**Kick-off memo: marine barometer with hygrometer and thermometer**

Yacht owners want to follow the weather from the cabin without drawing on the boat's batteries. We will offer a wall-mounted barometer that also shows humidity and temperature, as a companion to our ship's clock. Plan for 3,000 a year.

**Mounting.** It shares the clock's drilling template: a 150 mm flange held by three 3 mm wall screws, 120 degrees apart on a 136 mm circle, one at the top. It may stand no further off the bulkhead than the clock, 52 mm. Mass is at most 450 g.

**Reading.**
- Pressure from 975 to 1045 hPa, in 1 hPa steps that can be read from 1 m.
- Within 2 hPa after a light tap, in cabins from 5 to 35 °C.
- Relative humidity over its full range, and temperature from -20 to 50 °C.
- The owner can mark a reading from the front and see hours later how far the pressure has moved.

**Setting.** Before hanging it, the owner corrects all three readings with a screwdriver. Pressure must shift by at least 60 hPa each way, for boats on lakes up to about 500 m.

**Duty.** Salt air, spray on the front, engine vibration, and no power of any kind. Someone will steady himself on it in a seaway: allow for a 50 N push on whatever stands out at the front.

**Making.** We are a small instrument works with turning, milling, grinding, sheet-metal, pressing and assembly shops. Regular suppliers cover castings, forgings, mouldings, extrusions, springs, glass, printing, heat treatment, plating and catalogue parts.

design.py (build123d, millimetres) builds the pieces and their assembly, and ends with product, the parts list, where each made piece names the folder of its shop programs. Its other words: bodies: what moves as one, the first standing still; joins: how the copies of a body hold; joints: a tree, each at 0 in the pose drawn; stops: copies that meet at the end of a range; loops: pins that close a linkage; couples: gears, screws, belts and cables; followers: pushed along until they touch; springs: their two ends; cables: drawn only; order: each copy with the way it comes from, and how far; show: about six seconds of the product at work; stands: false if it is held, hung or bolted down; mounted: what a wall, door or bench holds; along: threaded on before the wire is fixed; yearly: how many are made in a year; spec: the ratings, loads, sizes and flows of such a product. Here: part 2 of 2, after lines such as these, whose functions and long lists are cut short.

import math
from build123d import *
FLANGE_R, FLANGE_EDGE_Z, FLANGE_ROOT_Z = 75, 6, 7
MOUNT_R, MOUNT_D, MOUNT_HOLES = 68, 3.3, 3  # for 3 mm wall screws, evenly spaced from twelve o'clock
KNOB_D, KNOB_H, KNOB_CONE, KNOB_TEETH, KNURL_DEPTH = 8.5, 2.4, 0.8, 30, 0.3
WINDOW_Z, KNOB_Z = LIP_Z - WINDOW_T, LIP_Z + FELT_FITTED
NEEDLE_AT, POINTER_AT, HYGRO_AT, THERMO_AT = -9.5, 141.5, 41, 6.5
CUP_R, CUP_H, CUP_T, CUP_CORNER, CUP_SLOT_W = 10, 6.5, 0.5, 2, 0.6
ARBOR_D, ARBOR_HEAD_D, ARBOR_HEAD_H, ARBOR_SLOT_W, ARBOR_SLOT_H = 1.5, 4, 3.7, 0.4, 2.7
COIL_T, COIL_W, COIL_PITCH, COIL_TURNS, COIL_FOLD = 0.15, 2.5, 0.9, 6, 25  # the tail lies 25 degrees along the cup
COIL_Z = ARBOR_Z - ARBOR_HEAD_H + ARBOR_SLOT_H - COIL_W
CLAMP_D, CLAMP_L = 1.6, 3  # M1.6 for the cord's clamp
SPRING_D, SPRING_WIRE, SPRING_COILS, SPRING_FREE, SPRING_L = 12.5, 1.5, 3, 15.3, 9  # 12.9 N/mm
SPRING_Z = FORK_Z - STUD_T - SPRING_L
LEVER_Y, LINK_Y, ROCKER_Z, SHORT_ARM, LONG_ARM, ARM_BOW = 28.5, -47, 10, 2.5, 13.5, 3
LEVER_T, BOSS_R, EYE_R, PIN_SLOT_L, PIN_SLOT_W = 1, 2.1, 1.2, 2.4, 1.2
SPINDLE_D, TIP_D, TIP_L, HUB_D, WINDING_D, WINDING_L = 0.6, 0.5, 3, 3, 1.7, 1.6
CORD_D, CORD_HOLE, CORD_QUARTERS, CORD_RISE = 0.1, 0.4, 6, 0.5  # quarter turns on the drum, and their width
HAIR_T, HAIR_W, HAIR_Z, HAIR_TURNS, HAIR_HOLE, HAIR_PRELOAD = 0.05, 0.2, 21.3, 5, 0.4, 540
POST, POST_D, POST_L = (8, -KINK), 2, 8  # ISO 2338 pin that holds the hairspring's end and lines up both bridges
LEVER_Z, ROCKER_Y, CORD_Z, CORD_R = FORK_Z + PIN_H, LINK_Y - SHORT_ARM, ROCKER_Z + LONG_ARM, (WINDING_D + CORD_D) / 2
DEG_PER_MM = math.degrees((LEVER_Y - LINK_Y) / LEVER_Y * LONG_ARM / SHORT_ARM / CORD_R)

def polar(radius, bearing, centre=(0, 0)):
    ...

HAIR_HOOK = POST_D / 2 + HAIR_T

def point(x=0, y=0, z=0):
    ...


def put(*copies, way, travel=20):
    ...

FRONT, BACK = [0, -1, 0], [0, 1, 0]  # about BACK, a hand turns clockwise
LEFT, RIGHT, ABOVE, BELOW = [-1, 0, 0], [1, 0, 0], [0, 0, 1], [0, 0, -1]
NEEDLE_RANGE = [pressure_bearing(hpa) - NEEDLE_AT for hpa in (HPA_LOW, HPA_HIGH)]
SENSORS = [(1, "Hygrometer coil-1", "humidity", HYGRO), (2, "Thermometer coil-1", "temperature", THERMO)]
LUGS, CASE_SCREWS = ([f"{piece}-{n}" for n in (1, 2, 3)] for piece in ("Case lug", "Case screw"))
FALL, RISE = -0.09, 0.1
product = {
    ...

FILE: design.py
    "couples": [{"follows": "needle", "drive": "rocker", "ratio": LONG_ARM / CORD_R, "cable": True}],

    # The cord is aramid, which damp doesn't stretch. It is clamped under a screw's head on the rocker, and glued in the drum's hole
    "cables": [{"d": CORD_D, "finish": "yellow fabric", "through": [
        ["rocker", point(-(LEVER_T + CORD_D) / 2, ROCKER_Y + CLAMP_D / 2, CORD_Z), ABOVE],
        *[["frame", point(*polar(CORD_R, 90 * (k - 1)), CORD_Z - CORD_RISE * k / CORD_QUARTERS), [ABOVE, RIGHT, BELOW, LEFT][k % 4]]
          for k in range(CORD_QUARTERS)],
        ["needle", point(CORD_R, 0, CORD_Z - CORD_RISE), BELOW]]}],
    "springs": [
        {"copy": "Main spring-1", "from": ["yoke", point(z=SPRING_Z)], "to": ["pressure", point(z=SPRING_Z + SPRING_L)]},
        {"copy": "Hairspring-1", "from": ["frame", point(POST[0] + HAIR_HOOK, POST[1], HAIR_Z)],
         "to": ["needle", point(-HUB_D / 2, 0, HAIR_Z)]},
        *[{"copy": copy, "from": [f"{body} zero", point(*polar(CUP_R, 180, centre), COIL_Z + COIL_W / 2)],
           "to": [body, point(*polar(ARBOR_HEAD_D / 2, 0, centre), COIL_Z + COIL_W / 2)]} for _, copy, body, centre in SENSORS],
    ],
    # A jig holds the studs against the main spring while the rim is soldered, and until the capsule is pumped and pinched off
    "order": [
        {"group": "rear half", "steps": [{"put": ["Diaphragm-1"]}, put("Rear stud-1", way=FRONT), put("Yoke-1", way=BACK)]},
        {"group": "front half", "steps": [{"put": ["Diaphragm-2"]}, put("Front stud-1", way=BACK), put("Exhaust tube-1", way=FRONT)]},
        {"group": "capsule", "steps": [{"put": ["@rear half"]}, put("Main spring-1", way=FRONT), put("@front half", way=FRONT)]},
        {"group": "lever", "steps": [{"put": ["Axle-1"]}, put("Main lever-1", way=RIGHT)]},
        {"group": "rocker", "steps": [
            {"put": ["Axle-2"]}, put("Rocker-1", way=RIGHT), put("Clamp screw-1", way=LEFT), put("Clamp nut-1", way=RIGHT)]},
        {"group": "spindle", "steps": [{"put": ["Spindle-1"]}, put("Hairspring-1", way=RIGHT)]},
        {"group": "lower bridge", "steps": [{"put": ["Bridge-1"]}, put("Hairspring post-1", way=FRONT)]},
        {"group": "movement", "steps": [
            {"put": ["Base plate-1"]}, put("@capsule", way=FRONT), put("Yoke rivet-1", "Yoke rivet-2", way=FRONT),
            put("Zero screw-1", way=BACK), put("Stop nut-1", way=FRONT), put("@lever", way=FRONT), put("@rocker", way=BELOW),
            put("Pivot screw-1", "Pivot screw-3", way=LEFT), put("Pivot screw-2", "Pivot screw-4", way=RIGHT),
            put("Lock nut-1", "Lock nut-3", way=LEFT), put("Lock nut-2", "Lock nut-4", way=RIGHT),
            put("Cross pin-1", way=RIGHT, travel=10), put("Link-1", way=RIGHT, travel=4),
            put("Pillar-1", "Pillar-2", way=FRONT), put("Pillar screw-1", "Pillar screw-2", way=BACK),
            put("@lower bridge", way=FRONT), put("Bridge spacer-1", "Bridge spacer-2", way=FRONT),
            put("@spindle", way=FRONT), put("Bridge-2", way=FRONT), put("Bridge screw-1", "Bridge screw-2", way=FRONT)]},
        {"group": "dial", "steps": [
            {"put": ["Dial-1"]}, put("Spring washer-1", "Spring washer-2", way=BACK), put("Coil cup-1", "Coil cup-2", way=BACK),
            put("Bush-1", "Bush-2", way=FRONT), put("Coil arbor-1", "Coil arbor-2", way=BACK),
            put("Hygrometer coil-1", "Thermometer coil-1", way=BACK), put("Setting bar-1", "Setting bar-2", way=BACK),
            put("Small hand-1", "Small hand-2", way=FRONT)]},
        {"group": "needle", "steps": [{"put": ["Needle-1"]}, put("Needle collet-1", way=BACK)]},
        {"group": "insert", "steps": [
            {"put": ["Back cup-1"]}, put("@movement", way=FRONT, travel=40),
            put("Movement screw-1", "Movement screw-2", "Movement screw-3", way=BACK),
            put("@dial", way=FRONT), put("@needle", way=FRONT)]},
        {"group": "window", "steps": [
            {"put": ["Window-1"]}, put("Friction washer-1", way=FRONT), put("Friction washer-2", way=BACK),
            put("Set pointer-1", way=BACK), put("Set knob-1", way=FRONT)]},
        {"put": ["Case-1"]}, put(*LUGS, way=BACK), put("Window gasket-1", way=BACK, travel=50),
        put("@window", way=BACK, travel=50), put("Spacer ring-1", way=BACK, travel=50), put("@insert", way=BACK, travel=50),
        put(*CASE_SCREWS, way=BACK),
    ],
    "show": [
        {"move": {"pointer": NEEDLE_AT - POINTER_AT}, "seconds": 1.5},
        {"move": {"pressure": FALL, "humidity": 70, "temperature": -40}, "seconds": 1.5},
        {"move": {"pressure": RISE, "humidity": -100, "temperature": 50}, "seconds": 2},
        {"move": {"pointer": NEEDLE_AT - POINTER_AT + RISE * DEG_PER_MM}, "seconds": 1},
    ],
    "stands": False,
    "mounted": ["Back cup-1"],
    "spec": {"size": [2 * FLANGE_R, 45, 2 * FLANGE_R], "mates": [["Case-1", f"PCD {2 * MOUNT_R}"]],
             "loads": [{"on": "Set knob-1", "newtons": 50, "way": BACK, "at": point(z=KNOB_Z + KNOB_H)}],  # a thumb on the knob
             "work": [{"drive": "pressure", "by": "fluid", "out": "needle", "travel": NEEDLE_RANGE[1] - NEEDLE_RANGE[0]}]},
}
